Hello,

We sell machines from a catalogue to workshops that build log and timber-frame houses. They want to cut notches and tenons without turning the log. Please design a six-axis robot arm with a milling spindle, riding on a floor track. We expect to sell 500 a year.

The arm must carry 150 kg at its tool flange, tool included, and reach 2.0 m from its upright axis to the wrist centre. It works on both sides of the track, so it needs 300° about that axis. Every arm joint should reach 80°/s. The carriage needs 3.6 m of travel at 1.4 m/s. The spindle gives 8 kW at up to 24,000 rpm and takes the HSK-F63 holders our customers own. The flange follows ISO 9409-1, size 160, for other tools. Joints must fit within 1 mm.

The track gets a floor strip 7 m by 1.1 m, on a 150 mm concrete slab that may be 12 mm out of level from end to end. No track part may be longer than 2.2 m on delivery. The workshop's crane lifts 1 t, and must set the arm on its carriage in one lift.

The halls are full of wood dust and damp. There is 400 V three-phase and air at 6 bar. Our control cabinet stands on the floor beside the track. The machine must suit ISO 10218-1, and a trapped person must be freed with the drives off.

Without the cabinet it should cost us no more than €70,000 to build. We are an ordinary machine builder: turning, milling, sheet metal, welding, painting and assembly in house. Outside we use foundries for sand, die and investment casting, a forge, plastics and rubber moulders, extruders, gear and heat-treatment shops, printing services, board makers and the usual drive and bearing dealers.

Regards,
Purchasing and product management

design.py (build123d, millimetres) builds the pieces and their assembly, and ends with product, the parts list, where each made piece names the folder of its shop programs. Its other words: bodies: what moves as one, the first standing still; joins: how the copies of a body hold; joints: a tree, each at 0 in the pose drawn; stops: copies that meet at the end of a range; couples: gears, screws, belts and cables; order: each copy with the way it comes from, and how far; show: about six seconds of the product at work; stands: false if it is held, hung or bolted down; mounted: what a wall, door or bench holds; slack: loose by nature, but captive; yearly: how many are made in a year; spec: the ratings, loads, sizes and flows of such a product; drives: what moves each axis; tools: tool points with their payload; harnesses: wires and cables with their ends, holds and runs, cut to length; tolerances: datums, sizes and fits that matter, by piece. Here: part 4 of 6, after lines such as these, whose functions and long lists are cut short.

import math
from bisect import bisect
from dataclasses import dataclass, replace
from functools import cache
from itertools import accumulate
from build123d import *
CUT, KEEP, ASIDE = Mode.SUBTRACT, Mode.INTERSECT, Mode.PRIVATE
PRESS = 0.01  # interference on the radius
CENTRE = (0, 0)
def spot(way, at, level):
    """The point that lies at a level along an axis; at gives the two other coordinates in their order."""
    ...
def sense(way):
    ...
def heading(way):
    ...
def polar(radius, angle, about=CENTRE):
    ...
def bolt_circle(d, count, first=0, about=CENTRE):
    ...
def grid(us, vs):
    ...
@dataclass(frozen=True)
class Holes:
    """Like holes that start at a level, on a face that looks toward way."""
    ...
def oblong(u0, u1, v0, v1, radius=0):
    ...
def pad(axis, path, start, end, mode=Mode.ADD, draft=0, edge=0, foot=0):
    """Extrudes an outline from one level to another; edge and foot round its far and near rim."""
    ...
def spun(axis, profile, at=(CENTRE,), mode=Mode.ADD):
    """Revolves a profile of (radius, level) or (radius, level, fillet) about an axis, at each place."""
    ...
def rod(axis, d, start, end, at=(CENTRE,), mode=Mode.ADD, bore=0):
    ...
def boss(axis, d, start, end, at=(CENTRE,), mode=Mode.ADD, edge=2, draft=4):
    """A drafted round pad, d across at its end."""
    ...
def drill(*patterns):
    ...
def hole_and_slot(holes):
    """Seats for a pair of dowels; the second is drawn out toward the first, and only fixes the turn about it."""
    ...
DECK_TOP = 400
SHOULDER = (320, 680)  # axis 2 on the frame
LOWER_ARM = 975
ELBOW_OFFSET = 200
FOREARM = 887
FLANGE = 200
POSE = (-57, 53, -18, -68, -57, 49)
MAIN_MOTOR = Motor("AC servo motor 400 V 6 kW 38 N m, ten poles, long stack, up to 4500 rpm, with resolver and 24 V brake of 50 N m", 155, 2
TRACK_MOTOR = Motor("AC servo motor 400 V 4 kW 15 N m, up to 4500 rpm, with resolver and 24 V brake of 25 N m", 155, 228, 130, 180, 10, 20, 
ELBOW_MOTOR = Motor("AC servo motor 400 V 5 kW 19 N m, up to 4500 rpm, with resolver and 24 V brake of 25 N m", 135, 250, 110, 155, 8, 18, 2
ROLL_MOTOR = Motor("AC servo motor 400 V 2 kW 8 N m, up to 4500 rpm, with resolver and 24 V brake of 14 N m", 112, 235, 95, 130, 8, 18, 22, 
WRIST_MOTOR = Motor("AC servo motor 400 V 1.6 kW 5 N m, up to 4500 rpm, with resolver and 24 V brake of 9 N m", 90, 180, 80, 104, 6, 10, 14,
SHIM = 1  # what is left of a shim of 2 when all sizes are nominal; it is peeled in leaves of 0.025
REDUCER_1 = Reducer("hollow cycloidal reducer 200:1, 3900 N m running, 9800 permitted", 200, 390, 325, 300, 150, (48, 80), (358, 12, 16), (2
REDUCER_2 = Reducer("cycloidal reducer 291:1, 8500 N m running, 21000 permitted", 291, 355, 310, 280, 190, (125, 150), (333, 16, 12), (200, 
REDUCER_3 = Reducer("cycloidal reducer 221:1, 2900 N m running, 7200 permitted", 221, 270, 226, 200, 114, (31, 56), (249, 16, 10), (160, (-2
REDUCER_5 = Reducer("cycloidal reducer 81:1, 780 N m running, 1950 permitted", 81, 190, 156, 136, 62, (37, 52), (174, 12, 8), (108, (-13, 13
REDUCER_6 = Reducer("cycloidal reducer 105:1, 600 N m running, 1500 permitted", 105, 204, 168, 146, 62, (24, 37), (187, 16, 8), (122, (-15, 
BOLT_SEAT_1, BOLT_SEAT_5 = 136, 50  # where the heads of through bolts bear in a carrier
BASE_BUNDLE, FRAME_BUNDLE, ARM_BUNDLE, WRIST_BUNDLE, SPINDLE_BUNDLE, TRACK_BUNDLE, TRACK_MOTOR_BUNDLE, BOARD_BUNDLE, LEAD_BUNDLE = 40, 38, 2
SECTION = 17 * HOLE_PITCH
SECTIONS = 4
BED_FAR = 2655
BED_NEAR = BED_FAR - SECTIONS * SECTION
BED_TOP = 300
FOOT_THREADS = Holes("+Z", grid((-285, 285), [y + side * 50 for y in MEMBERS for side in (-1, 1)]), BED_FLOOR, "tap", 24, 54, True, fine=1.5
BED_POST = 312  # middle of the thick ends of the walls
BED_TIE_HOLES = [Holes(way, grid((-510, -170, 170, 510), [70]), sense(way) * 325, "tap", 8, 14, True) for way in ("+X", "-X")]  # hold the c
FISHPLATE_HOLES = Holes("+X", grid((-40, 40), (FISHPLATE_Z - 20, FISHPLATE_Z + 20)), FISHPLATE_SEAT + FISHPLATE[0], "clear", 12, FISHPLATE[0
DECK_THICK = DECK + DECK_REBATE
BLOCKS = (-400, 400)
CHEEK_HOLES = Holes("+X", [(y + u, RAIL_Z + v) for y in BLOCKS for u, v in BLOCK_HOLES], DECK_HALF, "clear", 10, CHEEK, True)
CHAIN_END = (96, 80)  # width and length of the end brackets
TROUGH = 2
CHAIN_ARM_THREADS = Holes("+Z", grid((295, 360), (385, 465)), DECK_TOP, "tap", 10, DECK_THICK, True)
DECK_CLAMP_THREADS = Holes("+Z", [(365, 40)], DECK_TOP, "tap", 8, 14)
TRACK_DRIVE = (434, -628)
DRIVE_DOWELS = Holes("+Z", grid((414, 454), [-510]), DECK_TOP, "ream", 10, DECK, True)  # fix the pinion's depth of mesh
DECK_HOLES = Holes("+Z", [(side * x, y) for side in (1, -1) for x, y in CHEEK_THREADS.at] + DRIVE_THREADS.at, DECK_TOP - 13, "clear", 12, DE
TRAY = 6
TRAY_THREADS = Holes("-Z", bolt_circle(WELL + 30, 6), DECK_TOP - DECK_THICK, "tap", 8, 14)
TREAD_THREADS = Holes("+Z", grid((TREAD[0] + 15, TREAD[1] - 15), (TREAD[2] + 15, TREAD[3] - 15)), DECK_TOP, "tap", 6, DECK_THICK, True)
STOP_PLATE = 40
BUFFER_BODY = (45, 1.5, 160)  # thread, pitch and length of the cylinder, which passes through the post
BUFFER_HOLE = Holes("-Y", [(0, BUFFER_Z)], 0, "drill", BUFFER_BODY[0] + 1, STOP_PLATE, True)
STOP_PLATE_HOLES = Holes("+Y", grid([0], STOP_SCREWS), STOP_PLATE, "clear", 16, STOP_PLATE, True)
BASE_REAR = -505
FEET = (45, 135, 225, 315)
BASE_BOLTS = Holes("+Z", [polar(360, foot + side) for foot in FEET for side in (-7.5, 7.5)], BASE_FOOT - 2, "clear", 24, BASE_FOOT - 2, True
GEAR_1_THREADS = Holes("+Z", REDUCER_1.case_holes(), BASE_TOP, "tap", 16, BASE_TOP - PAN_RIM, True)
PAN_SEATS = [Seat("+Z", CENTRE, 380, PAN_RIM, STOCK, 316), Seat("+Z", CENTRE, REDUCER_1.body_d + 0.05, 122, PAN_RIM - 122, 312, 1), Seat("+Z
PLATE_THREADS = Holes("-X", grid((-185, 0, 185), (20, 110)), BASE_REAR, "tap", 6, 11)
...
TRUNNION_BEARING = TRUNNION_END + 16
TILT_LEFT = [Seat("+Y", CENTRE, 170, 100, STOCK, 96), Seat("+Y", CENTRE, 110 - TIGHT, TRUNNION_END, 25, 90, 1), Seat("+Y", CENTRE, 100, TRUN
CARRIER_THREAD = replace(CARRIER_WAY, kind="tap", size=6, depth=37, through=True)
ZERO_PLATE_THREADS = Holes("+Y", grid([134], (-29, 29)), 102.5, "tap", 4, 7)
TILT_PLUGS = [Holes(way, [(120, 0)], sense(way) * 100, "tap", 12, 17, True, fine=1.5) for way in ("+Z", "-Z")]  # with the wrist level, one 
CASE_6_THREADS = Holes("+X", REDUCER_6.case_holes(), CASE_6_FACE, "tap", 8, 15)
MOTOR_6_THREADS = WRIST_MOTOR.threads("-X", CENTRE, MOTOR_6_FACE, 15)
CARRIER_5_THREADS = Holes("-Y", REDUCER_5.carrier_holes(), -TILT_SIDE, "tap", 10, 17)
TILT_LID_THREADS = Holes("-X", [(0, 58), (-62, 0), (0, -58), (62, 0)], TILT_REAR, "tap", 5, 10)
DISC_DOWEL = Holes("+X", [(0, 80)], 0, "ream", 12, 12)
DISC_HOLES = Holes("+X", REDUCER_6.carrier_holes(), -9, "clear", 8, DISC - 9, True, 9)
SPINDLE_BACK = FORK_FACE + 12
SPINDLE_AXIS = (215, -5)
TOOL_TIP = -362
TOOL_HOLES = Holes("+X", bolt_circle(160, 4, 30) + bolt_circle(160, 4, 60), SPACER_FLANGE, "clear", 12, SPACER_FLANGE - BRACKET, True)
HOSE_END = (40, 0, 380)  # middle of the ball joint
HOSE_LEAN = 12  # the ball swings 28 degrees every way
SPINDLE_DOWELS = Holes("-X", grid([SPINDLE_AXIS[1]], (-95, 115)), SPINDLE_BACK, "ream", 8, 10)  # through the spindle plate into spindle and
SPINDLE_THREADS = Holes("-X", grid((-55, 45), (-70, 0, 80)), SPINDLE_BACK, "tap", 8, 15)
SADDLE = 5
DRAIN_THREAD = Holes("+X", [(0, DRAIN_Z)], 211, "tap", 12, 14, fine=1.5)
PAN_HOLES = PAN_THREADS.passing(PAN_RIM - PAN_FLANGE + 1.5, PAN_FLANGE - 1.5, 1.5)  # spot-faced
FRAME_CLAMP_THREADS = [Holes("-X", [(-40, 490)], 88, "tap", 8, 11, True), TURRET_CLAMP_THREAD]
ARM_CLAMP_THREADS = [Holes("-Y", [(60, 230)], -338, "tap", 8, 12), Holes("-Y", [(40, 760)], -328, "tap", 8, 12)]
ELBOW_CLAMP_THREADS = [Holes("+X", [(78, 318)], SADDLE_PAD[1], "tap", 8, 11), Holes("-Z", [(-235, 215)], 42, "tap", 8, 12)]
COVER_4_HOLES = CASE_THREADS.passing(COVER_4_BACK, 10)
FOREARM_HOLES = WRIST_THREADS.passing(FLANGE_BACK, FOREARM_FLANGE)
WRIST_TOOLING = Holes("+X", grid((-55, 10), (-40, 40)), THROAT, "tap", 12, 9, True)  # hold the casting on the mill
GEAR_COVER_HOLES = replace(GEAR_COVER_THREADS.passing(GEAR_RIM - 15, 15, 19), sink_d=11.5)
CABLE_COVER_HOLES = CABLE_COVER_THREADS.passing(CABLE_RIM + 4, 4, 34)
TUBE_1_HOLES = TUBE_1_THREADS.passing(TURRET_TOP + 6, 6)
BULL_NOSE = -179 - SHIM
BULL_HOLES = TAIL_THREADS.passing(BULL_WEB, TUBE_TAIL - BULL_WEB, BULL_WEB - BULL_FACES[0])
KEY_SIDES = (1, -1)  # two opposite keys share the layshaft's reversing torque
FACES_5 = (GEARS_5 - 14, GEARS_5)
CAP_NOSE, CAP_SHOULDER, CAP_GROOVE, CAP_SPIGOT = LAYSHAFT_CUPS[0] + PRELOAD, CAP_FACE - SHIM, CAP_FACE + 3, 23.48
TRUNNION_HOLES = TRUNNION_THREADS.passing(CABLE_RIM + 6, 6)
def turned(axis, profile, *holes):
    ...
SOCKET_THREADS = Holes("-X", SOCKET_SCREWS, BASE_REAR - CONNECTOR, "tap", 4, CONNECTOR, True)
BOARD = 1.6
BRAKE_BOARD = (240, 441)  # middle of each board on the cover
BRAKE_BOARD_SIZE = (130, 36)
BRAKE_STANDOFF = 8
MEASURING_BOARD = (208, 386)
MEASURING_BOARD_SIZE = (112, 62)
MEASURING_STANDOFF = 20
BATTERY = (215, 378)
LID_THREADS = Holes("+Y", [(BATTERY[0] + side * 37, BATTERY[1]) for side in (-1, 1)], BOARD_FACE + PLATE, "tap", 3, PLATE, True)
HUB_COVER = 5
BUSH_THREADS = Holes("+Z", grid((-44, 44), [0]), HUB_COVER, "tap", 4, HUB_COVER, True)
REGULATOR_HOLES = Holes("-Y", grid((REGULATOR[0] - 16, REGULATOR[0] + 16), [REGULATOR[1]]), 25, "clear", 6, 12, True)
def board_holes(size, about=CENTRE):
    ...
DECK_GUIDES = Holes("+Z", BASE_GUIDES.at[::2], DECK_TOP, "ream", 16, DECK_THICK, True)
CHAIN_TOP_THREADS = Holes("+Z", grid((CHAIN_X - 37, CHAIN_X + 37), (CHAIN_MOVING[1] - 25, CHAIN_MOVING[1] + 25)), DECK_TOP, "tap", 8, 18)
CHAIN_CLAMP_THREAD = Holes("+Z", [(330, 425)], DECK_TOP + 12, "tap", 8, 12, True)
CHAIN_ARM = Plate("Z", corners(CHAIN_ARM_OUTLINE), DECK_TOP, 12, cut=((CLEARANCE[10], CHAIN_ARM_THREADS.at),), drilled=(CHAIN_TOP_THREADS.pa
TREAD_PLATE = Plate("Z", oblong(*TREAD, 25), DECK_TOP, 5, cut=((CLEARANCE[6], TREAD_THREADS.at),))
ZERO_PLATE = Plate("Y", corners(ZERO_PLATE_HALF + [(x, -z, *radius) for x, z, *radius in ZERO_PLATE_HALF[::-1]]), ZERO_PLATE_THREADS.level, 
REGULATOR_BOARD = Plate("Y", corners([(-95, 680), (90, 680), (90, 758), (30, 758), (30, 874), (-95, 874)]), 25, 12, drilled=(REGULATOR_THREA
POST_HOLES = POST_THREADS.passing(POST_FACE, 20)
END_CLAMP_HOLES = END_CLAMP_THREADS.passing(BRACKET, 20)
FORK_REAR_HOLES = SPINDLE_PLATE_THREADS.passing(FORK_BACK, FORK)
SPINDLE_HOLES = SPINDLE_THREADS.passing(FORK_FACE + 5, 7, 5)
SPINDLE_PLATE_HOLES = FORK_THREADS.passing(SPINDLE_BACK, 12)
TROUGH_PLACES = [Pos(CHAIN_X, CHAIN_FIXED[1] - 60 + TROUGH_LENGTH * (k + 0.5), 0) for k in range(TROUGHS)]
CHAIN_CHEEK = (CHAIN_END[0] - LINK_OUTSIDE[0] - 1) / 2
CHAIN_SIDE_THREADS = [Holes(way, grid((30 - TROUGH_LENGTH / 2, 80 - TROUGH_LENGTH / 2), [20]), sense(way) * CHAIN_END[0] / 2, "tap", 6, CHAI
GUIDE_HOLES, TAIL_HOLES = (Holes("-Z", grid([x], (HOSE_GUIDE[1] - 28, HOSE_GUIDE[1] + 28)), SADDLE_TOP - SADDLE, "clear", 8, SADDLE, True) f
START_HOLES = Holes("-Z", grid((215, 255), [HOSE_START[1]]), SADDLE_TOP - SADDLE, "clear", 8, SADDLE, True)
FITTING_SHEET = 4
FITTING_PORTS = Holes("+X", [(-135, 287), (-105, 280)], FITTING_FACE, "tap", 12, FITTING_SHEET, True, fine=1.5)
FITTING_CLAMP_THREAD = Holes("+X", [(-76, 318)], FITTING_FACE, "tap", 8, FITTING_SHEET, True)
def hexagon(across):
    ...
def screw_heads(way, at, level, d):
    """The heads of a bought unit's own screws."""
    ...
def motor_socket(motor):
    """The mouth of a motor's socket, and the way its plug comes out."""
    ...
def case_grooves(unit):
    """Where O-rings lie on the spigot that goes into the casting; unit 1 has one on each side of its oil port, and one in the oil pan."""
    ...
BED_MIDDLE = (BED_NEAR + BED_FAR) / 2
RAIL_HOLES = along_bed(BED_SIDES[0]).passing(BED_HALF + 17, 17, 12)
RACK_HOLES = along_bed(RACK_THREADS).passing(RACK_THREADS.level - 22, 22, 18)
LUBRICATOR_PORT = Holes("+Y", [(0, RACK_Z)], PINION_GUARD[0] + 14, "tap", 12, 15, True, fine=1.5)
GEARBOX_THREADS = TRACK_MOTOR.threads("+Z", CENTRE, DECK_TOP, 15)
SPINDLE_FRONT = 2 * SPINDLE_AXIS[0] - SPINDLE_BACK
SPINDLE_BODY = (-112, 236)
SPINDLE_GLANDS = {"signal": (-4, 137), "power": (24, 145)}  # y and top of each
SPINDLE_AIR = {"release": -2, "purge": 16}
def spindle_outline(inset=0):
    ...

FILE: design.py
def spindle_body():
    y = SPINDLE_AXIS[1]
    with BuildPart() as body:
        pad("Z", spindle_outline(), SPINDLE_BODY[0], 94, edge=1)
        pad("Z", spindle_outline(), SPINDLE_BODY[1], 94, edge=1)
        rod("Z", 2.4, *SPINDLE_BODY, grid(range(175, 260, 12), (y - 71, y + 71)), CUT)  # flutes
        rod("Z", 120, -80, 215, [SPINDLE_AXIS], CUT)
        rod("Z", 50.06, -120, 0, [SPINDLE_AXIS], CUT)
        rod("Z", 12, -113, -86, grid([SPINDLE_FRONT - 12], (y - 60, y + 60)), CUT)
        rod("X", 7, SPINDLE_FRONT - 14, SPINDLE_FRONT, grid((y - 58, y + 58), (-42, -22, 103)), CUT)
        screw_heads("+X", grid((y - 58, y + 58), (-42, -22, 103)), SPINDLE_FRONT - 14, 3)
        screw_heads("-Z", grid([SPINDLE_BACK + 11], (y - 60, y + 60)), SPINDLE_BODY[0], 6)
        for way in ("+Y", "-Y"):
            pad("Y", oblong(178, 248, 99, 124, 3), y + sense(way) * 69.5, y + sense(way) * 72, CUT)  # field for the rating plate
            screw_heads(way, [(SPINDLE_BACK + 18, 103)], y + sense(way) * 69, 4)
        boss("X", 6, SPINDLE_FRONT, SPINDLE_FRONT + 2, [(-16, -9)], edge=1)  # lamp
        drill(SPINDLE_THREADS)
        hole_and_slot(SPINDLE_DOWELS)
    return body.part


def spindle_cowl():
    y = SPINDLE_AXIS[1]
    with BuildPart() as cowl:
        pad("Z", spindle_outline(2), SPINDLE_BODY[1], 292)
        boss("Z", 120, 292, 300, [SPINDLE_AXIS], edge=5)
        rod("Z", 116, SPINDLE_BODY[1], 288, [SPINDLE_AXIS], CUT)
        rod("Z", 6, 242, 293, grid(range(152, 265, 11), (y - 69, y + 69)) + grid([SPINDLE_FRONT - 2], range(y - 40, y + 41, 16)), CUT)
        rod("X", 9, SPINDLE_FRONT - 17, SPINDLE_FRONT, grid((y - 57, y + 57), [255]), CUT)
        screw_heads("+X", grid((y - 57, y + 57), [255]), SPINDLE_FRONT - 17, 4)
    return cowl.part


def spindle_nose():
    with BuildPart() as nose:
        spun("Z", [(25.03, SPINDLE_BODY[0]), (59, SPINDLE_BODY[0]), (59, -126), (49, -126), (49, -224, 3), (25.03, -224)], [SPINDLE_AXIS])
        rod("Z", 120, SPINDLE_BODY[0], SPINDLE_BODY[0] - 6, [SPINDLE_AXIS], CUT, 96)
        screw_heads("+Z", bolt_circle(108, 8, 22.5, SPINDLE_AXIS), SPINDLE_BODY[0] - 6, 5)
    return nose.part


def spindle_cover():
    """Lies over the sensors, wraps round both bevels, and carries the air block."""
    y = SPINDLE_AXIS[1]
    screws = grid((y - 60, y + 60), (143, 221))
    with BuildPart() as cover:
        pad("Z", spindle_outline(-2), 135, 229)
        pad("Z", oblong(0, SPINDLE_FRONT - 20, -100, 100), *SPINDLE_BODY, CUT)
        screw_heads("+X", screws, SPINDLE_FRONT - 8, 3)
        pad("X", oblong(-20, 30, 192, 216, 4), SPINDLE_FRONT + 1, SPINDLE_FRONT + 3)
        pad("X", oblong(-14, 24, 160, 188, 3), SPINDLE_FRONT + 1, SPINDLE_FRONT + 14, edge=1)
        rod("Z", 11, 187, 196, grid([SPINDLE_FRONT + 8], SPINDLE_AIR.values()))
        screw_heads("+X", [(-3, 178)], SPINDLE_FRONT + 10, 8)
        pad("Z", spindle_outline(), *SPINDLE_BODY, CUT)
    return cover.part


def spindle_terminal_box():
    with BuildPart() as box:
        pad("X", oblong(-20, 40, 6, 117, 4), SPINDLE_FRONT, SPINDLE_FRONT + 27, edge=0.5)
        pad("X", oblong(-20, 40, 6, 117, 4), SPINDLE_FRONT + 27, SPINDLE_FRONT + 34, edge=3, foot=0.5)  # lid
        rod("X", 9, SPINDLE_FRONT + 30, SPINDLE_FRONT + 34, grid([10], (33, 65)), CUT)
        screw_heads("+X", grid([10], (33, 65)), SPINDLE_FRONT + 30, 4)
    return box.part


def spindle_gland(size, height):
    with BuildPart() as gland:
        pad("Z", hexagon(size - 4), 0, 0.7 * height)
        boss("Z", size - 8, 0, height, edge=3, draft=0)
    return gland.part


def spindle_stator():
    return turned("Z", [(36.5, -60), (60, -60), (60, 110), (36.5, 110)])


def spindle_piston():
    return turned("Z", [(0, 165), (60, 165), (60, 215), (0, 215)])


def spindle_shaft():
    return turned("Z", [(0, -203), (18, -203), (19, -228), (25, -228), (25, -45), (36, -45), (36, 95), (20, 95), (20, 160), (0, 160)])


def tool_holder():  # HSK-F63
    return turned("Z", [(0, -204), (18.04, -204), (19, -228), (29, -228), (29, -242), (26, -244), (26, -247), (29, -249), (29, -254), (22, -254), (22, -278), (25, -280), (25, -286), (20, -286), (20, -304), (16, -304), (10.4, -264), (0, -264)])


def collet():  # ER32
    with BuildPart() as jaws:
        spun("Z", [(6 - PRESS, -272), (11.52, -272), (16, -304), (11.4, -312), (6 - PRESS, -312)])
        for first, span in ((0, (-312, -278)), (30, (-306, -272))):
            add([pad("Z", oblong(-20, 20, -0.4, 0.4), *span, ASIDE).rotate(Axis.Z, first + 60 * k) for k in range(3)], mode=CUT)
    return jaws.part


def collet_nut():
    return turned("Z", [(20, -287), (28, -287, 2), (28, -312, 4), (11.4, -312), (16, -304), (20, -304)])


def cutter():
    return turned("Z", [(0, -275), (6, -275), (6, TOOL_TIP + 18), (0.3, TOOL_TIP), (0, TOOL_TIP)])


# ---------------------------------------------------------------- where each copy sits, in the order of assembly
#
# Socket screws are class 12.9. All screws go in with threadlocker, which also seals the holes that open into an oil room.
# The gear covers, the board cover and its lid, the turret's cable tube and the bull wheel lie on flange sealant.
# The forearm's shim is peeled to its measured gap plus PRELOAD, which gives about 8 kN. The layshaft's holds the cap off, and is peeled to its gap less 0.12:
# PRELOAD, and what the cover gives under it. The cover is drawn unsprung.
# The oil pan closes the oil room of axis 1 from below: an O-ring seals it on the gear unit's case, and a lip seal on the cable tube.

WORLD = Location()
BASE = Pos(0, 0, DECK_TOP) * Rot(0, 0, -90)
FRAME = BASE * Rot(0, 0, POSE[0])
ARM = FRAME * Pos(SHOULDER[0], 0, SHOULDER[1]) * Rot(0, POSE[1], 0)
HOUSING = ARM * Pos(0, 0, LOWER_ARM) * Rot(0, POSE[2], 0)
TUBE = HOUSING * Pos(0, 0, ELBOW_OFFSET) * Rot(POSE[3], 0, 0)
TILT = TUBE * Pos(FOREARM, 0, 0) * Rot(0, POSE[4], 0)
TOOL = TILT * Pos(FLANGE, 0, 0) * Rot(POSE[5], 0, 0)

PLACES, BODIES, JOINS, STEPS, STANDARD, CLAMPS, HOLDS = {}, {"bed": []}, [], [[]], {}, {}, {}


def point(frame, *at):
    return [round(v, 4) for v in (frame * Pos(*at)).position]


def direction(frame, way):
    return [round(v, 7) for v in (frame * Pos(heading(way) if isinstance(way, str) else way)).position - frame.position]


def on(frame, way, at, level, turn=0):
    """The place of a part whose z stands on a face; its x lies turn degrees from the face's first axis."""
    return frame * Plane(spot(way, at, level), spot(way, polar(1, turn), 0), heading(way)).location


def place(piece, body, *places):
    names = [f"{piece}-{len(PLACES.setdefault(piece, [])) + k}" for k in range(1, len(places) + 1)]
    PLACES[piece] += places
    BODIES.setdefault(body, []).extend(names)
    return names


def step(names, frame, way, travel):
    STEPS[-1].append({"put": names, "from": direction(frame, way), "travel": travel})
    return names


def sideways(frame, *move):
    """The parts of the last step are first brought in from the side."""
    last = STEPS[-1][-1]
    travel = last.pop("travel")
    last["path"] = [[travel * v for v in last.pop("from")], direction(frame, move)]


def put(piece, body, frame, way, travel=80, places=None):
    return step(place(piece, body, *(places or [frame])), frame, way, travel)


def stand(piece, body, frame, holes, lift=0, travel=40, turn=0):
    """Puts one part on each of the holes."""
    return put(piece, body, frame, holes.way, travel, [on(frame, holes.way, at, holes.level + sense(holes.way) * lift, turn) for at in holes.at])


def screw(body, frame, holes, length, grip=0, standard="ISO4762"):
    """Screws whose heads lie grip above the level of the holes."""
    name = f"{dict(ISO4762='Screw', ISO7380='Button screw')[standard]} M{holes.size}x{length}"
    STANDARD[name] = {"bought": f"{standard} M{holes.size}x{length}", "finish": "zinc steel"}
    return stand(name, body, frame, holes, grip, length + holes.sink + 5)


def clamp(name, body, frame, hole, d, height, turn=0):
    """A cable clamp on a thread; turn is the cable's direction on that face."""
    CLAMPS[piece := f"Cable clamp {d}x{height}"] = d, height
    copy, where = stand(piece, body, frame, hole, travel=15, turn=turn)[0], PLACES[piece][-1]
    HOLDS[name] = {"by": copy, "at": point(where, 0, 0, height), "along": direction(where, "+X")}


def join(how, names, *others):
    JOINS.extend([name, other, how] for name in names for other in others)


def aside():
    STEPS.append([])


def bring(name, frame, way, travel):
    steps = STEPS.pop()
    STEPS[-1].append({"group": name, "steps": steps})
    step([f"@{name}"], frame, way, travel)


def motor_parts(kind, body, rotor, seat):
    fixed = [name for part in ("case", "cover", "stator", "brake", "resolver", "O-ring") for name in place(f"{kind} motor {part}", body, seat)]
    return fixed + place(f"{kind} motor rotor", rotor, seat)


def fit_motor(kind, body, rotor, seat, gear, gear_place, travel):
    """The gear is pressed into the motor's shaft on the bench, and both go in together."""
    aside()
    shaft = step(motor_parts(kind, body, rotor, seat), seat, "+Z", 50)[-1]
    join("press", put(gear, rotor, seat, "-Z", 40, [gear_place]), shaft)
    bring(rotor.replace("rotor", "motor"), seat, "+Z", travel)


def reducer_parts(number, unit, case_body, carrier_body, seat, output):
    name = f"Reducer {number}"
    return [*place(f"{name} case", case_body, seat), *place(f"{name} seal", case_body, seat), *place(f"{name} carrier", carrier_body, output),
            *place(f"{name} case O-ring", case_body, *(seat * Pos(0, 0, level) for level in case_grooves(unit))), *place(f"{name} face O-ring", carrier_body, output),
            *place(f"{name} disc", carrier_body, *(output * Pos(0, 0, share * unit.length + 0.5) for share in (0.4, 0.54)))]


def taper_bearing(name, cup_body, cone_body, frame, seat, travel=80, way=None):
    where = on(frame, seat.way, seat.at, seat.level)
    return step(place(f"{name} cup", cup_body, where) + place(f"{name} cone", cone_body, where), frame, way or seat.way, travel)


def in_mesh(driver, at, turn, gear, centre):
    """The angle of a gear whose gap faces the tooth of its driver."""
    line = bearing_to(at, centre)
    return line + 180 + 180 / gear.teeth - (turn - line) * driver.teeth / gear.teeth


def each(holes):
    return [replace(holes, at=[at]) for at in holes.at]


# Track
TURNED = Rot(0, 0, 180)
SECTION_PLACES = [Pos(0, BED_NEAR + SECTION * (k + 0.5), 0) for k in range(SECTIONS)]
for number, section_place in enumerate(SECTION_PLACES, 1):
    aside()
    put("Bed section", "bed", section_place, "+Z")
    put("Levelling foot", "bed", WORLD, "-Z", 220, [section_place * Pos(*at) for at in FOOT_THREADS.at])
    bring(f"section {number}", WORLD, "+Z", 320)
for joint in range(1, SECTIONS):
    for side in (WORLD, TURNED):
        put("Fishplate", "bed", Pos(0, BED_NEAR + SECTION * joint, 0) * side, "+X")
        screw("bed", PLACES["Fishplate"][-1], FISHPLATE_HOLES, 40)
put("Floor anchor", "bed", WORLD, "+Z", BED_TOP + 10, PLACES["Levelling foot"])
aside()
put("Guide trough", "bed", TROUGH_PLACES[0], "+Z")
put("Energy chain fixed end", "bed", WORLD, "+Z", places=[TROUGH_PLACES[0] * Pos(shift, 0, 0) for shift in (0, CHAIN_CHEEK - CHAIN_END[0])])
for threads in CHAIN_SIDE_THREADS:
    screw("bed", TROUGH_PLACES[0], threads, 8, TROUGH)
bring("first trough", WORLD, "+X", 120)
for trough_place in TROUGH_PLACES[1:]:
    put("Guide trough", "bed", trough_place, "+X", 120)
for side in (WORLD, Pos(0, 2 * BED_MIDDLE, 0) * TURNED):
    put("Rail", "bed", side, "+X")
    screw("bed", side, RAIL_HOLES, 30)
put("Rack", "bed", WORLD, "+X")
screw("bed", WORLD, RACK_HOLES, 40)
put("Ball block", "carriage", WORLD, "+Y", 3200, [side * Pos(0, y, 0) for side in (WORLD, TURNED) for y in BLOCKS])
for side in (WORLD, TURNED):
    put("Carriage cheek", "carriage", side, "+X")
    screw("carriage", side, CHEEK_HOLES, 35)
aside()
put("Carriage deck", "carriage", WORLD, "+Z")
put("Cable tray", "carriage", WORLD, "-Z")
stand("Large washer M8", "carriage", WORLD, TRAY_THREADS, TRAY, 15)
screw("carriage", WORLD, TRAY_THREADS, 20, TRAY + 2, "ISO7380")
bring("deck", WORLD, "+Z", 80)
DRIVE = Pos(*TRACK_DRIVE)
aside()
step(place("Track gearbox", "carriage", DRIVE) + place("Track gearbox output", "track pinion", DRIVE), WORLD, "+Z", 50)
join("press", put("Rack pinion", "track pinion", DRIVE, "-Z"), "Track gearbox output-1")
step([name for part in ("Rack lubricator", "Rack lubricator felt") for name in place(part, "carriage", on(DRIVE, "+Y", LUBRICATOR_PORT.at[0], LUBRICATOR_PORT.level))], WORLD, "+Y", 30)
bring("track drive", WORLD, "+X", 200)
join("press", stand("Gearbox dowel", "carriage", WORLD, DRIVE_DOWELS, -50, 60), "Carriage deck-1")
screw("carriage", WORLD, DECK_HOLES, 35)
TRACK_MOTOR_PLACE = on(WORLD, "+Z", TRACK_DRIVE, DECK_TOP, 90)
fit_motor("Track", "carriage", "track rotor", TRACK_MOTOR_PLACE, "Track gearbox input", DRIVE, 120)
screw("carriage", DRIVE, GEARBOX_THREADS, 35, TRACK_MOTOR.flange)
put("Tread plate", "carriage", WORLD, "+Z")
screw("carriage", WORLD, TREAD_THREADS, 16, TREAD_PLATE.thickness, "ISO7380")
for end in (Pos(0, BED_FAR, 0), Pos(0, BED_NEAR, 0) * TURNED):
    for post, flip in ((end * Pos(BED_POST, 0, 0), WORLD), (end * Pos(-BED_POST, 0, 0), Pos(0, STOP_PLATE, 0) * TURNED)):
        put("End stop", "bed", post, "+Y", places=[post * flip])
        screw("bed", post, STOP_PLATE_HOLES, 70)
        stand("Track buffer", "bed", post, BUFFER_HOLE, travel=BUFFER_BODY[2] + 10)
        stand("Buffer nut", "bed", post, replace(BUFFER_HOLE, way="+Y", level=STOP_PLATE), travel=BUFFER_BODY[2])
for name, hole in zip(("Guide pin", "Diamond pin"), each(DECK_GUIDES)):
    join("press", stand(name, "carriage", WORLD, hole, -25, turn=FEET[0]), "Carriage deck-1")
BED_EARTH = each(BED_TIE_HOLES[0])[0]

EARTH_SECTION = SECTION_PLACES[SECTIONS // 2]
BED_EARTH_SCREW = screw("bed", EARTH_SECTION, BED_EARTH, 12, LUG)[0]
put("Towing arm", "carriage", WORLD, "+Z")
screw("carriage", WORLD, CHAIN_ARM_THREADS, 30, CHAIN_ARM.thickness)
step([name for part in ("Energy chain moving end", "Energy chain") for name in place(part, "carriage", WORLD)], WORLD, "+Y", 2800)
screw("carriage", WORLD, CHAIN_TOP_THREADS, 25, CHAIN_ARM.thickness)
clamp("deck rear", "carriage", WORLD, CHAIN_CLAMP_THREAD, TRACK_BUNDLE, 105, 90)
clamp("deck side", "carriage", WORLD, DECK_CLAMP_THREADS, TRACK_MOTOR_BUNDLE, 32, 90)

# Axis 1
aside()
put("Base", "carriage", BASE, "+Z")
clamp("base", "carriage", BASE, BASE_CLAMP_THREADS, BASE_BUNDLE, BASE_CLAMP_THREADS.level - SOCKET_Z)
put("Connector plate", "carriage", BASE, "-X")
screw("carriage", BASE, PLATE_THREADS, 12, CONNECTOR)
BASE_EARTH_SCREW = screw("carriage", BASE, EARTH_THREAD, 12, LUG)[0]
SOCKETS = {name: stand("Power socket" if name == "power" else "Base socket", "carriage", BASE, replace(SOCKET_THREADS, at=[(y, SOCKET_Z)]))[0] for name, y in BASE_SOCKETS.items()}
screw("carriage", BASE, SOCKET_THREADS, 8, 4)
stand("Drain cock", "carriage", BASE, DRAIN_THREAD, turn=-90)
step(reducer_parts(1, REDUCER_1, "carriage", "frame", on(BASE, "-Z", CENTRE, FRAME_SEAT), on(FRAME, "-Z", CENTRE, FRAME_SEAT)) + place("Reducer 1 centre gear", "centre gear", FRAME), BASE, "+Z", 120)
stand("Washer M16", "carriage", BASE, GEAR_1_THREADS, REDUCER_1.grip, 60)
screw("carriage", BASE, GEAR_1_THREADS, 60, REDUCER_1.grip + 3)
aside()
put("Frame", "frame", FRAME, "+Z")
put("Stop pin", "frame", FRAME * Pos(*STOP_PIN), "-Z")
screw("frame", FRAME, STOP_PIN_THREAD, 20)
screw("frame", FRAME, TURRET_SCREW, 16)
for threads in (TURRET_PLUG, LEVEL_PLUG):
    stand("Oil plug", "frame", FRAME, threads)
stand("Drain cock", "frame", FRAME, CHEEK_DRAIN, turn=180)
bring("frame", FRAME, "+Z", 200)
screw("frame", FRAME, CARRIER_1_THREADS, 160, BOLT_SEAT_1)
put("Turret cable tube", "frame", FRAME, "+Z", 295)
sideways(FRAME, -400, 0, 0)
stand("Washer M6", "frame", FRAME, TUBE_1_HOLES)
screw("frame", FRAME, TUBE_1_HOLES, 20, 1.6)
aside()
put("Oil pan", "carriage", BASE, "-Z")
join("press", put("Oil pan seal", "carriage", BASE, "+Z", 60, [on(BASE, "-Z", CENTRE, PAN_SEATS[2].level + 12)]), "Oil pan-1")
bring("oil pan", BASE, "-Z", 170)
screw("carriage", BASE, PAN_HOLES, 20)
clamp("frame", "frame", FRAME, FRAME_CLAMP_THREADS[0], FRAME_BUNDLE, 60, -30)
clamp("turret", "frame", FRAME, TURRET_CLAMP_THREAD, SPINDLE_BUNDLE, 90, 90)
MOTOR_1_PLACE = on(FRAME, "+Z", MOTOR_1, TURRET_TOP, -90)
fit_motor("Main", "frame", "rotor 1", MOTOR_1_PLACE, "Reducer 1 input gear", FRAME * Pos(*MOTOR_1), 120)
screw("frame", FRAME, MOTOR_1_THREADS, 35, MAIN_MOTOR.flange)

# Axis 2
step(reducer_parts(2, REDUCER_2, "frame", "lower arm", on(FRAME, "+Y", SHOULDER, HUB_2), on(ARM, "+Y", CENTRE, HUB_2)), FRAME, "-Y", 220)
screw("frame", FRAME, CASE_2_THREADS, 45, REDUCER_2.grip)
aside()
put("Lower arm", "lower arm", ARM, "-Y")
for stop in ARM_STOPS.values():
    put("Arm damper", "lower arm", ARM, "+Y", 50, [on(ARM, "+Y", polar(stop.radius, angle, stop.about), stop.top, angle + 90 * side) for side, angle in stop.ends])
    screw("lower arm", ARM, stop.threads, 16, 4, "ISO7380")
bring("lower arm", ARM, "-Y", 180)
screw("lower arm", ARM, HUB_2_HOLES, 50)
for name, hole in zip(("arm low", "arm high"), ARM_CLAMP_THREADS):
    clamp(name, "lower arm", ARM, hole, SPINDLE_BUNDLE, 32, 90)
MOTOR_2_PLACE = on(FRAME, "+Y", SHOULDER, MOTOR_2_FACE, -90)
fit_motor("Main", "frame", "rotor 2", MOTOR_2_PLACE, "Reducer 2 input gear", on(ARM, "+Y", CENTRE, HUB_2), 140)
screw("frame", FRAME, MOTOR_2_THREADS, 35, MAIN_MOTOR.flange)
stand("Oil plug", "frame", FRAME, CHEEK_PLUGS)

# Axis 4, built on the bench
BULL_TURN = POSE[3]
LAYSHAFT_TURN = in_mesh(BULL_4, TUBE_AXIS, BULL_TURN, SHAFT_4, LAYSHAFT)
LAYSHAFT_PLACE = HOUSING * Pos(0, *LAYSHAFT) * Rot(LAYSHAFT_TURN, 0, 0)
MOTOR_4_PLACE = on(HOUSING, "+X", MOTOR_4, MOTOR_4_FACE)
aside()
put("Elbow housing", "elbow", HOUSING, "+Z")
taper_bearing("Front forearm bearing", "elbow", "forearm", HOUSING, HOUSING_FRONT[2])
put("Forearm seal", "elbow", HOUSING, "+X", 40, [on(HOUSING, "+X", TUBE_AXIS, HOUSING_FRONT[1].level)])
put("Forearm", "forearm", TUBE, "+X", 360)
taper_bearing("Rear forearm bearing", "elbow", "forearm", HOUSING, HOUSING_REAR[0], 140)
LAYSHAFT_FOOT = on(HOUSING, LAYSHAFT_SEAT.way, LAYSHAFT, LAYSHAFT_SEAT.level)
put("Layshaft bearing cup", "elbow", HOUSING, "-X", 100, [LAYSHAFT_FOOT])
aside()
put("Roll layshaft", "layshaft", LAYSHAFT_PLACE, "-X")
put("Layshaft bearing cone", "layshaft", HOUSING, "+X", 30, [LAYSHAFT_FOOT])
bring("layshaft", HOUSING, "-X", 100)
put("Forearm shim", "forearm", TUBE, "-X", 120, [on(TUBE, "+X", CENTRE, BULL_NOSE)])
put("Roll bull wheel", "forearm", TUBE, "-X", 120)
screw("forearm", TUBE, BULL_HOLES, 45)  # tightened once the wheel runs true within 0.01
join("press", put("Forearm cable tube", "forearm", TUBE, "-X", 140), "Roll bull wheel-1")
KEYS = [key for side in KEY_SIDES for key in put("Key", "layshaft", LAYSHAFT_PLACE * Rot(90 - 90 * side, 0, 0), "+Y", 8)]
join("press", put("Roll wheel", "layshaft", LAYSHAFT_PLACE, "-X") + KEYS, "Roll layshaft-1")  # the wheel is warmed to 150 C and slid on, which spares the bearing behind it
fit_motor("Roll", "elbow", "rotor 4", MOTOR_4_PLACE, "Roll pinion", HOUSING * Pos(0, *MOTOR_4) * Rot(in_mesh(WHEEL_4, LAYSHAFT, LAYSHAFT_TURN, PINION_4, MOTOR_4), 0, 0), 100)
screw("elbow", HOUSING, MOTOR_4_THREADS, 30, ROLL_MOTOR.flange)
join("press", stand("Cover dowel", "elbow", HOUSING, CASE_DOWELS, -10), "Elbow housing-1")
aside()
put("Gear case cover", "elbow", HOUSING, "-X")
put("Cable tube seal", "elbow", HOUSING, "+X", 30, [on(HOUSING, "-X", TUBE_AXIS, CASE_RIM)])
bring("gear case cover", HOUSING, "-X", 60)
screw("elbow", HOUSING, COVER_4_HOLES, 20)
taper_bearing("Layshaft bearing", "elbow", "layshaft", HOUSING, replace(COVER_4_SEATS[0], level=LAYSHAFT_CUPS[0]), 40, "-X")
put("Layshaft shim", "elbow", HOUSING, "-X", 30, [on(HOUSING, "-X", LAYSHAFT, CAP_FACE)])
aside()
put("Layshaft cap", "elbow", HOUSING * Pos(0, *LAYSHAFT), "-X")
put("Layshaft cap O-ring", "elbow", HOUSING, "+X", 20, [on(HOUSING, "+X", LAYSHAFT, CAP_GROOVE)])
bring("layshaft cap", HOUSING, "-X", 30)
screw("elbow", HOUSING, CAP_THREADS, 20, SHIM + CAP_FLANGE)
stand("Oil plug", "elbow", HOUSING, COVER_4_PLUGS)
stand("Oil plug", "elbow", HOUSING, CASE_PLUGS, travel=15)
stand("Oil plug", "elbow", HOUSING, DRUM_PLUGS)
stand("Washer M6", "elbow", HOUSING, TUBE_SCREW, travel=15)
screw("elbow", HOUSING, TUBE_SCREW, 8, 1.6)
aside()
put("Fitting bracket", "elbow", HOUSING, "+Z")
stand("Bulkhead fitting", "elbow", HOUSING, FITTING_PORTS, travel=15)
clamp("elbow right", "elbow", HOUSING, FITTING_CLAMP_THREAD, ARM_BUNDLE, 30)
bring("fittings", HOUSING, "+Z", 100)
screw("elbow", HOUSING, FITTING_THREADS, 12, FITTING_SHEET)
clamp("elbow left", "elbow", HOUSING, ELBOW_CLAMP_THREADS[0], ARM_BUNDLE, 50, -33)
clamp("gear case", "elbow", HOUSING, ELBOW_CLAMP_THREADS[1], WRIST_BUNDLE, 32)
clamp("wrist", "forearm", TUBE, WRIST_CLAMP_THREAD, WRIST_BUNDLE, 80)
sideways(TUBE, 150, 0, 0)
join("press", ["Front forearm bearing cup-1", "Rear forearm bearing cup-1", "Layshaft bearing cup-1", "Forearm seal-1"], "Elbow housing-1")
join("press", ["Front forearm bearing cone-1", "Rear forearm bearing cone-1"], "Forearm-1")
join("press", ["Layshaft bearing cone-1", "Layshaft bearing cone-2"], "Roll layshaft-1")
join("press", ["Cable tube seal-1"], "Gear case cover-1")

# Axis 3
step(reducer_parts(3, REDUCER_3, "elbow", "lower arm", on(HOUSING, "+Y", CENTRE, HUB_3), on(ARM, "+Y", ELBOW, HUB_3)), HOUSING, "-Y", 140)
screw("elbow", HOUSING, CASE_3_THREADS, 45, REDUCER_3.grip)
MOTOR_3_PLACE = on(HOUSING, "+Y", CENTRE, MOTOR_3_FACE)
fit_motor("Elbow", "elbow", "rotor 3", MOTOR_3_PLACE, "Reducer 3 input gear", on(HOUSING, "+Y", CENTRE, HUB_3), 400)
screw("elbow", HOUSING, MOTOR_3_THREADS, 30, ELBOW_MOTOR.flange)
bring("upper arm", ARM, "+Y", 100)
screw("lower arm", ARM, HUB_3_HOLES, 35)
for plug in ARM_PLUGS:
    stand("Oil plug", "lower arm", ARM, plug, travel=220)

# Wrist, built on the bench
MOTOR_5_PLACE = on(TUBE, "+Y", MOTOR_5, MOTOR_5_FACE, 180)
MOTOR_6_PLACE = on(TILT, "-X", CENTRE, MOTOR_6_FACE)
IDLER_TURN = in_mesh(WHEEL_5, WRIST_CENTRE, 0, IDLER_5, IDLER)


def across_wrist(at, turn):
    """The place of a part that is turned about x, with that axis parallel to axis 5."""
    return TUBE * Pos(at[0], 0, at[1]) * Rot(0, -turn, 0) * Plane((0, 0, 0), (0, 1, 0), (0, 0, -1)).location


aside()
put("Wrist housing", "forearm", TUBE, "+X")
clamp("fork", "forearm", TUBE, FORK_CLAMP_THREAD, LEAD_BUNDLE, 12)
for threads in TILT_DAMPERS:
    stand("Damper", "forearm", TUBE, threads)
for threads in (FORK_TOOLING, WRIST_TOOLING):
    stand("Blanking screw", "forearm", TUBE, threads, travel=60)
aside()
put("Tilting body", "tilt", TILT, "+X")
step(reducer_parts(6, REDUCER_6, "tilt", "tool", on(TILT, "-X", CENTRE, FLANGE - DISC), on(TOOL, "-X", CENTRE, -DISC)), TILT, "+X", 80)
screw("tilt", TILT, CASE_6_THREADS, 25, REDUCER_6.grip)
fit_motor("Wrist", "tilt", "rotor 6", MOTOR_6_PLACE, "Reducer 6 input gear", on(TOOL, "-X", CENTRE, -DISC), 260)
screw("tilt", TILT, MOTOR_6_THREADS, 20, WRIST_MOTOR.flange)
for threads in TILT_PLUGS:
    stand("Oil plug", "tilt", TILT, threads)
put("Tilt lid", "tilt", TILT, "-X")
screw("tilt", TILT, TILT_LID_THREADS, 12, PLATE)
put("Zero plate", "tilt", TILT, "+Y")
screw("tilt", TILT, ZERO_PLATE_THREADS, 6, ZERO_PLATE.thickness, "ISO7380")
TRUNNION_SEAT = on(TILT, "+Y", CENTRE, TRUNNION_END)
step(place("Trunnion bearing outer ring", "tilt", TRUNNION_SEAT) + place("Trunnion bearing inner ring", "forearm", TRUNNION_SEAT), TILT, "+Y", 40)
put("Trunnion seal", "tilt", TILT, "+Y", 30, [on(TILT, "-Y", CENTRE, TILT_LEFT[0].level)])
put("Turning disc", "tool", TOOL, "+X")
join("press", put("Sealing cap", "tool", TOOL, "+X", 30, [on(TOOL, "+X", CENTRE, -15)]), "Turning disc-1")
screw("tool", TOOL, DISC_HOLES, 25)
bring("tilting body", TILT, "+X", 300)
join("press", ["Trunnion bearing outer ring-1", "Trunnion seal-1"], "Tilting body-1")
put("Cable carrier", "tilt", TILT, "+Y")
screw("tilt", TILT, CARRIER_THREAD, 40)
put("Trunnion shim", "forearm", TUBE, "+Y", 40, [on(TUBE, "+Y", WRIST_CENTRE, TRUNNION_BEARING)])
put("Trunnion", "forearm", TUBE * Pos(FOREARM, 0, 0), "+Y")
screw("forearm", TUBE, TRUNNION_HOLES, 12, standard="ISO7380")
step(reducer_parts(5, REDUCER_5, "forearm", "tilt", on(TUBE, "-Y", WRIST_CENTRE, -TILT_SIDE), on(TILT, "-Y", CENTRE, -TILT_SIDE)) + place("Reducer 5 input shaft", "tilt wheel", on(TUBE, "-Y", WRIST_CENTRE, -TILT_SIDE)), TUBE, "-Y", 90)
screw("forearm", TUBE, CASE_5_THREADS, 30, REDUCER_5.grip)
screw("tilt", TILT, CARRIER_5_THREADS, 65, BOLT_SEAT_5)
put("Tilt wheel", "tilt wheel", TUBE, "-Y", 40, [across_wrist(WRIST_CENTRE, 0)])
put("Idler pin", "forearm", TUBE, "-Y", 40, [across_wrist(IDLER, 0)])
aside()
put("Tilt idler", "idler", TUBE, "-Y", 40, [across_wrist(IDLER, IDLER_TURN)])
step(place("Idler bearing outer ring", "idler", on(TUBE, "-Y", IDLER, GEARS_5)) + place("Idler bearing inner ring", "forearm", on(TUBE, "-Y", IDLER, GEARS_5)), TUBE, "-Y", 30)
bring("idler", TUBE, "-Y", 40)
join("press", ["Idler bearing outer ring-1"], "Tilt idler-1")
for body, at, length in (("tilt wheel", WRIST_CENTRE, 16), ("forearm", IDLER, 55)):
    stand("Large washer M8", body, TUBE, replace(IDLER_THREAD, at=[at], level=FACES_5[0]))
    screw(body, TUBE, replace(IDLER_THREAD, at=[at], level=FACES_5[0]), length, 2, "ISO7380")
fit_motor("Wrist", "forearm", "rotor 5", MOTOR_5_PLACE, "Tilt pinion", across_wrist(MOTOR_5, in_mesh(IDLER_5, IDLER, IDLER_TURN, PINION_5, MOTOR_5)), 320)
screw("forearm", TUBE, MOTOR_5_THREADS, 20, WRIST_MOTOR.flange)
put("Wrist gear cover", "forearm", TUBE, "-Y")
screw("forearm", TUBE, GEAR_COVER_HOLES, 25)
stand("Oil plug", "forearm", TUBE, GEAR_COVER_PLUGS)
bring("wrist", TUBE, "+X", 60)
for hole in each(FOREARM_HOLES):
    screw("forearm", TUBE, hole, 25)
bring("arm", WORLD, "+Z", 100)
for hole in each(BASE_BOLTS):
    stand("Washer M24", "carriage", BASE, hole)
    stand("Base bolt", "carriage", BASE, hole, 4, 75)

# Spacer and spindle
join("press", stand("Flange dowel", "tool", TOOL, DISC_DOWEL, -DISC_DOWEL.depth), "Turning disc-1")
aside()
put("Hose bracket", "tool", TOOL, "+X")
put("Hose post", "tool", TOOL, "+X")
screw("tool", TOOL, POST_HOLES, 30)
bring("hose post", TOOL, "+X", 80)
aside()
put("Spacer tube", "tool", TOOL, "+X")
join("weld", put("Spacer flange", "tool", TOOL, "-X") + put("Fork plate", "tool", TOOL, "+X"), "Spacer tube-1")  # MIG fillets all round
bring("spacer", TOOL, "+X", 60)
screw("tool", TOOL, TOOL_HOLES, 50)
SPINDLE = TOOL * Pos(*SPINDLE_AXIS)
aside()
step([name for part in ("body", "cowl", "nose", "cover", "terminal box") for name in place(f"Spindle {part}", "tool", TOOL)]
     + place("Spindle stator", "tool", SPINDLE) + place("Spindle release piston", "tool", SPINDLE) + place("Spindle shaft", "spindle shaft", SPINDLE)
     + place("Spindle button", "tool", on(TOOL, "+X", (6, -47), SPINDLE_FRONT), on(TOOL, "-Y", (SPINDLE_FRONT + 16, 22), -20))
     + [name for kind, (y, _) in SPINDLE_GLANDS.items() for name in place(f"Spindle {kind} gland", "tool", TOOL * Pos(SPINDLE_FRONT + 19, y, 117))], TOOL, "+X", 50)
put("Spindle plate", "tool", TOOL, "-X")
join("press", stand("Spindle dowel", "tool", TOOL, SPINDLE_DOWELS, -9), "Spindle plate-1")
screw("tool", TOOL, SPINDLE_HOLES, 20, standard="ISO7380")
bring("spindle", TOOL, "+X", 60)
screw("tool", TOOL, SPINDLE_PLATE_HOLES, 25)
screw("tool", TOOL, FORK_REAR_HOLES, 30)
step([name for part in ("Tool holder", "Collet", "Collet nut") for name in place(part, "spindle shaft", SPINDLE)], TOOL, "-Z", 50)
join("press", ["Tool holder-1"], "Spindle shaft-1")  # the sprung drawbar holds the hollow taper, and air releases it
join("press", put("Cutter", "spindle shaft", SPINDLE, "-Z"), "Collet-1")  # the nut closes the collet on the shank, and opens it for a change

# Hose holders
BELL = TOOL * Pos(*HOSE_END) * Rot(0, -HOSE_LEAN, 0)
step(place("Hose end clamp", "tool", TOOL) + place("Hose bell", "bell", BELL), TOOL, "+Z", 200)
screw("tool", TOOL, END_CLAMP_HOLES, 30)
aside()
put("Hose saddle", "elbow", HOUSING, "+Z")
step([name for part in ("guide", "coil", "tail ring", "anchor") for name in place(f"Hose {part}", "elbow", HOUSING)], HOUSING, "+Z", 80)
for holes in (GUIDE_HOLES, TAIL_HOLES, START_HOLES):
    screw("elbow", HOUSING, holes, 16)
bring("saddle", HOUSING, "+Z", 100)
for threads in SADDLE_THREADS:
    screw("elbow", HOUSING, threads, 20, SADDLE)
aside()
put("Regulator board", "frame", FRAME, "+Y")
put("Air regulator", "frame", FRAME, "+Y")
screw("frame", FRAME, REGULATOR_HOLES, 20)
bring("regulator", FRAME, "+Z", 250)
screw("frame", FRAME, REGULATOR_THREADS, 30, REGULATOR_BOARD.thickness)

# Boards and covers
aside()
put("Board cover", "frame", FRAME, "+Y")
join("glue", put("Keypad", "frame", FRAME, "-Y", 20, [on(FRAME, "+Y", BRAKE_BOARD, BOARD_FACE)]), "Board cover-1")  # silicone adhesive all round

for name, middle, size, height, way in (("Brake release board", BRAKE_BOARD, BRAKE_BOARD_SIZE, BRAKE_STANDOFF, "+Y"), ("Measuring board", MEASURING_BOARD, MEASURING_BOARD_SIZE, MEASURING_STANDOFF, "-Y")):
    posts = Holes("-Y", board_holes(size, middle), BOARD_FACE + PLATE - height, "tap", 3, height)
    join("press", stand(f"Standoff M3x{height}", "frame", FRAME, posts, -height), "Board cover-1")
    put(name, "frame", FRAME, "-Y", 40, [on(FRAME, way, middle, posts.level - BOARD * (way == "+Y"))])
    screw("frame", FRAME, posts, 6, BOARD)
bring("boards", FRAME, "+Y", 60)
screw("frame", FRAME, BOARD_COVER_THREADS, 12, PLATE)
ENTRY_BUSH = on(FRAME, "-X", BOARD_ENTRY, ENTRY_THREADS.level, 90)
put("Board room bush", "frame", ENTRY_BUSH, "+Z", 15)
sideways(FRAME, 0, 400, 0)
screw("frame", FRAME, ENTRY_THREADS, 12, 5)
sideways(FRAME, 0, 400, 0)
aside()
put("Battery lid", "frame", FRAME, "+Y")
join("glue", put("Battery", "frame", FRAME, "-Y", 20, [on(FRAME, "+Y", BATTERY, BOARD_FACE + PLATE)]), "Battery lid-1")  # adhesive pad
bring("battery", FRAME, "+Y", 40)
screw("frame", FRAME, LID_THREADS, 6, PLATE)
HUB_COVERS = [on(ARM, "-Y", seat.at, seat.level) for seat in ARM_COVER_SEATS]
for name, cover, threads in zip(("Shoulder cover", "Elbow cover"), HUB_COVERS, ARM_COVER_THREADS):
    for half in (WORLD, TURNED):
        put(name, "lower arm", cover * half, "+Z")
    screw("lower arm", ARM, threads, 12, HUB_COVER)
    put("Cable bush", "lower arm", cover * Pos(0, 0, HUB_COVER), "+Z")
    screw("lower arm", cover, BUSH_THREADS, 10, 5)
put("Wrist cable cover", "forearm", TUBE, "+Y")
screw("forearm", TUBE, CABLE_COVER_HOLES, 12)
put("Forearm cover", "forearm", TUBE, "-Y", 30)
screw("forearm", TUBE, FOREARM_COVER_THREADS, 12, FOREARM_COVER[3], "ISO7380")


# ---------------------------------------------------------------- wiring
#
# All supplies come from the controller's cabinet, which fuses them, and whose stop circuit opens the drives' contactors and drops RELEASE.
#   Servo drives, 400 V:   axis 1 14 A, axis 2 23 A, axis 3 and track 10 A, axis 4 4 A, axes 5 and 6 3.5 A; "power" socket > each motor
#   Brakes, 24 V 3 A:      VIN and RELEASE, "power" socket > brake release board > one cable a brake
#   Measuring, 24 V 0.1 A: with RS-485, "link" socket > measuring board > one screened cable a resolver; the 3.6 V battery on J4 keeps exciter and turn count alive
#   Inverter, 380 V 18 A:  "spindle" socket > orange cable; sensors 24 V in the green one, fan 230 V in the grey one
#   Air, 6 bar:            two hoses to the "spindle" socket: one from the cabinet's valve > tool release, one through the regulator > nose purge
#   Earth:                 a core in every power cable, and a wire of its own to the bed and to the base
#   Screens:               every motor feed is screened, and its braid is clamped all round in the metal shells at both ends; at the wrist's small plugs it has a pin.
#                          Resolver and link screens keep pins of their own in every plug, and meet the frame at the measuring board's mounting pads.
#   The track motor and its brake are fed straight from the energy chain; its resolver goes through the "link" socket to the measuring board.

AXES = (1, 2, 3, 4, 5, 6)
RESOLVERS = (*AXES, 7)  # the seventh is the track's
MOTOR_AMPS = (14, 23, 10, 4, 3.5, 3.5)
MOTOR_CABLES = ((4,), (4, 4), (2.5,), (0.75,), (0.75,), (0.75,))  # mm2; the two of axis 2 are crimped in pairs into 10 mm2 contacts
BRAKE_AMPS = (0.7, 0.7, 0.6, 0.4, 0.3, 0.3)
SPINDLE_AMPS = 18
BRAKE_SUPPLY = ("VIN", "RELEASE", "GND")
LINK = ("+24V_LINK", "GND", "A", "B")
SPINDLE_SIGNALS = ("+24V_SENSORS", "0V_SENSORS", "CLAMPED", "RELEASED", "STANDSTILL", "BUTTON", "PTC1", "PTC2")
SCREENED = {"4x6": 14, "4x4": 11.9, "4x2.5": 10.1, "4x0.75": 6.9, "4x0.34": 3.8, "4x0.25": 5.3, "8x0.25": 6.8, "6x0.14": 5}  # outside diameters
WRIST_PLUGS = {"feed": "Mini-Fit 2x4", "resolver": "Micro-Fit 2x4"}
WRIST_COUPLINGS = {(5, "feed"): (626, 102, 41), (5, "resolver"): (626, 113, 43), (6, "feed"): (626, 113, -41), (6, "resolver"): (626, 102, -43)}
RESOLVER_PLUGS = {"J2": (1, 2, 3), "J3": (4, 5, 6), "J5": (7,)}
CORE_COLOURS = ("brown", "black", "grey", "white", "red", "violet", "pink", "orange")


def resolver_nets(axis):
    return f"EXC{1 + (axis > 3)}", "GND", f"SIN{axis}", "GND", f"COS{axis}", "GND"


def phases(name):
    return f"U{name}", f"V{name}", f"W{name}", "PE"


def cable(mm2, nets, start, end, amps, screened=False, colour="black"):
    """Start and end are (plug, first pin); the cores take the pins in turn. A screen takes the next, but a motor feed's braid has a clamp in the plug's shell, where that is metal."""
    cores = [[net, str(start[1] + k), str(end[1] + k), *(["green-yellow"] if net == "PE" else [CORE_COLOURS[k], amps])] for k, net in enumerate(nets)]
    if screened:
        feed = "PE" in nets
        cores.append(["BRAID" if feed else "SCREEN", *(f"shell{pin}" if feed and not name.endswith("feed") else str(pin + len(nets)) for name, pin in (start, end)), f"bare {min(mm2, 1.5)} mm2"])
    size = f"{len(nets)}x{mm2}"
    return {"kind": f"{size} {colour} {'screened ' * screened}robot cable", "from": start[0], "to": end[0], "cores": cores, **({"d": SCREENED[size]} if screened else {})}


def brake_cable(axis, end, pin):
    amps = BRAKE_AMPS[axis - 1]
    return {"kind": "2x0.34 black robot cable", "from": "brakes", "to": end, "cores": [[f"BRAKE{axis}", str(axis), str(pin), "red", amps], ["GND", str(axis + 6), str(pin + 1), "black", amps]]}


def air_hose(start, end):
    return {"kind": "black PU hose 6x4", "d": 6, "from": start, "to": end}


def plug(copy, by, frame, at, out, **words):
    return {"on": copy, "by": by, "at": point(frame, *at), "out": direction(frame, out), **words}


def motor_plug(copy, motor, seat, shell="M23", **words):
    return plug(copy, f"{shell} 14", seat, *motor_socket(motor), fitted_in_place=True, keyed="by its length", **words)  # metal shell, and a hybrid insert for 630 V


def motor_pins(axis):
    """Where an axis' feed, brake and resolver cables end."""
    if axis < 5:
        return (f"motor {axis}", 1), (f"motor {axis}", 5), (f"motor {axis}", 7)
    return (f"motor {axis} feed", 1), (f"motor {axis} feed", 7), (f"motor {axis} resolver", 1)


def base_plug(name, way):
    """A plug on one of the base's sockets: +X is the inner side."""
    mouth = BASE_REAR - CONNECTOR + (14 if way == "+X" else -26)
    return plug(SOCKETS[name], "heavy-duty", BASE, (mouth, BASE_SOCKETS[name], SOCKET_Z), way, row=direction(BASE, "+Y"), amps=40, keyed="coding pins", fitted_in_place=True, **({"after": SOCKETS[name]} if way == "+X" else {}))


def wrist_coupling(axis, kind, way, mate):
    """One plug of a pair. Two pairs lie one over the other at each side of the opening under the wrist's cable cover."""
    return plug("Wrist housing-1", WRIST_PLUGS[kind], TUBE, WRIST_COUPLINGS[axis, kind], way, row=direction(TUBE, "+Z"), mates=mate, fitted_in_place=True, keyed="coding keys")


def lead_name(axis, kind):
    return f"Motor 5 {kind} lead" if axis == 5 else "Motor 6 lead"


def wrist_lead(axis, kinds, laid, case, seat, runs, holds, **words):
    """A wrist motor's own lead, plugged on the bench. Feed and resolver have plugs of their own, and fine screened cables with a thin FEP jacket."""
    (x, y, z), out = motor_socket(WRIST_MOTOR)
    lead = {"name": lead_name(axis, kinds[0]), "after": laid, "ends": {}, "holds": holds, "runs": runs, "wires": [], "cables": []}
    for kind in kinds:
        feed, arm, motor = kind == "feed", f"arm {kind}", f"motor {kind}"
        lead["ends"][arm] = wrist_coupling(axis, kind, "+X", f"Arm.motor {axis} {kind}")
        lead["ends"][motor] = plug(case, WRIST_PLUGS[kind], seat, (x, y, z + (8 if feed else -9)), out, row=direction(seat, "+Y"), fitted_in_place=True, **words)
        if feed:
            lead["cables"].append(cable(0.34, phases(axis), (arm, 1), (motor, 1), MOTOR_AMPS[axis - 1], True))
            lead["wires"] += [[net, f"{arm}.{pin}", f"{motor}.{pin}", f"0.25 mm2 {colour} PTFE flex 600 V", BRAKE_AMPS[axis - 1]] for pin, net, colour in ((7, f"BRAKE{axis}", "red"), (8, "GND", "black"))]
        else:
            lead["cables"].append({**cable(0.14, resolver_nets(axis), (arm, 1), (motor, 1), 0.02, True), "d": 3.9})
    return lead


def earth(copy, frame, thread, out):
    return plug(copy, f"ring M{thread.size}", frame, spot(thread.way, thread.at[0], thread.level), out, row=direction(frame, thread.way))


def grip(copy, frame, at, along):
    return {"by": copy, "at": point(frame, *at), "along": direction(frame, along)}


def via(frame, *places):
    return [point(frame, *at) for at in places]


def tied(*run):
    return {"via": list(run), "cover": "ties"}


def clamps(*names):
    return {name: HOLDS[name] for name in names}


# All that passes axis 1 is one sleeved loom. It lies free in a wide loop on the slippery tray, so that its whole length shares the twist: 108 degrees a metre, of 144 that it bears.
TURRET_LOOP = [(*at, BASE_BUNDLE / 2 + 2 - DECK_THICK) for at in ((70, -160), (195, -90), (240, 60), (160, 185), (75, 240), (-10, 230), (-60, 165))]
ARM_HARNESS = {
    "name": "Arm",
    "after": "@regulator",
    "ends": {
        "power": base_plug("power", "+X"),
        "link": base_plug("link", "+X"),
        "supply": {"board": "Brake release board-1", "ref": "J1"},
        "brakes": {"board": "Brake release board-1", "ref": "J2"},
        "bus": {"board": "Measuring board-1", "ref": "J1"},
        **{f"resolvers {ref}": {"board": "Measuring board-1", "ref": ref, "keyed": "coding keys"} for ref in RESOLVER_PLUGS},
        "motor 1": motor_plug("Main motor cover-1", MAIN_MOTOR, MOTOR_1_PLACE, "M40"),
        "motor 2": motor_plug("Main motor cover-2", MAIN_MOTOR, MOTOR_2_PLACE, "M40", exit=direction(FRAME, (-0.8, -0.6, 0))),
        "motor 3": motor_plug("Elbow motor cover-1", ELBOW_MOTOR, MOTOR_3_PLACE, exit=direction(HOUSING, "+Z")),
        "motor 4": motor_plug("Roll motor cover-1", ROLL_MOTOR, MOTOR_4_PLACE, exit=direction(HOUSING, (0, -0.8, 0.6))),
        **{f"motor {k} {kind}": wrist_coupling(k, kind, "-X", f"{lead_name(k, kind)}.arm {kind}") for k, kind in WRIST_COUPLINGS},
    },
    "holds": {
        **clamps("base", "frame", "elbow right", "elbow left", "gear case", "wrist"),
        **{name: {**grip(f"Cable bush-{k}", cover, (0, 0, HUB_COVER + 4), "+Z"), "after": f"Cable bush-{k}"} for k, name, cover in zip((1, 2), ("shoulder", "elbow"), HUB_COVERS)},
        "entry": {**grip("Board room bush-1", ENTRY_BUSH, (0, 0, 4), "+Z"), "after": "Board room bush-1"},
        "riser": {"at": point(FRAME, 6, 8, 372), "along": direction(FRAME, (0.1, -0.05, 1))},
        "boards": {"at": point(FRAME, 122, 60, BOARD_ENTRY[1]), "along": direction(FRAME, (0.9, -0.4, 0))},
    },
    "runs": [
        ["power", 190, "base"],
        ["link", 280, "base"],
        {"via": ["base", 1570, *via(BASE, (-170, -85, 42), (-60, -135, 5), *TURRET_LOOP, (-55, 90, 8), (-22, 35, 55)), *via(FRAME, (0, 0, 160), (0, 5, 300)), "riser"], "cover": "braid"},
        ["riser", 140, "frame"],
        ["frame", 900, *via(FRAME, (28, -250, 480), (80, -430, 500), (210, -510, 600), (310, -450, 675)), "shoulder"],
        ["riser", 165, *via(FRAME, (20, 25, 440), (48, 58, 450)), "entry", 39, "boards"],
        ["boards", 130, *via(FRAME, (160, 35, 445), (182, 65, 441)), "supply"],
        tied("boards", 210, *via(FRAME, (180, 10, 445), (235, 50, 435)), "brakes"),
        ["boards", 245, *via(FRAME, (180, -5, 420), (245, 35, 392)), "bus"],
        ["boards", 195, *via(FRAME, (160, 5, 425), (182, 30, 396)), "resolvers J2"],
        tied("boards", 240, *via(FRAME, (175, -5, 420), (225, 30, 380)), "resolvers J3"),
        ["boards", 255, *via(FRAME, (180, -10, 420), (248, 30, 384)), "resolvers J5"],
        ["frame", 330, *via(FRAME, (0, -115, 520), (-70, -120, 600), (-85, -60, 645)), "motor 1"],
        tied("frame", 740, *via(FRAME, (20, -105, 520), (10, -90, 590), (15, 30, 590), (90, 160, 545), (220, 265, 545)), "motor 2"),
        tied("shoulder", 1120, *via(ARM, (0, -285, 15), (0, -250, 120), (0, -240, 500), (0, -245, 880), (0, -262, 955)), "elbow"),
        ["elbow", 1060, *via(HOUSING, (15, -410, 15), (100, -455, 120), (190, -350, 240), (190, -200, 312)), "elbow right"],
        tied("elbow right", 166, *via(HOUSING, (162, 10, 336)), "elbow left"),
        ["elbow left", 345, *via(HOUSING, (130, 150, 215), (120, 152, 100)), "motor 3"],
        ["elbow left", 275, *via(HOUSING, (125, 160, 220), (112, 190, 155)), "motor 4"],
        tied("elbow left", 690, *via(HOUSING, (140, 160, 215), (125, 185, 100), (60, 228, 35), (-110, 255, 18)), "gear case"),
        ["gear case", 1276, *via(HOUSING, (-360, 180, 35), (-430, 80, 130), (-370, 5, 197), (-290, 0, 200), (-150, 0, 200)), *via(TUBE, (200, 0, -5)), "wrist"],
        *(["wrist", y + 110, *via(TUBE, (502, 16, z / 3), (542, y - 48, 0.7 * z), (582, y - 14, 0.9 * z)), f"motor {k} {kind}"] for (k, kind), (_, y, z) in WRIST_COUPLINGS.items()),
    ],
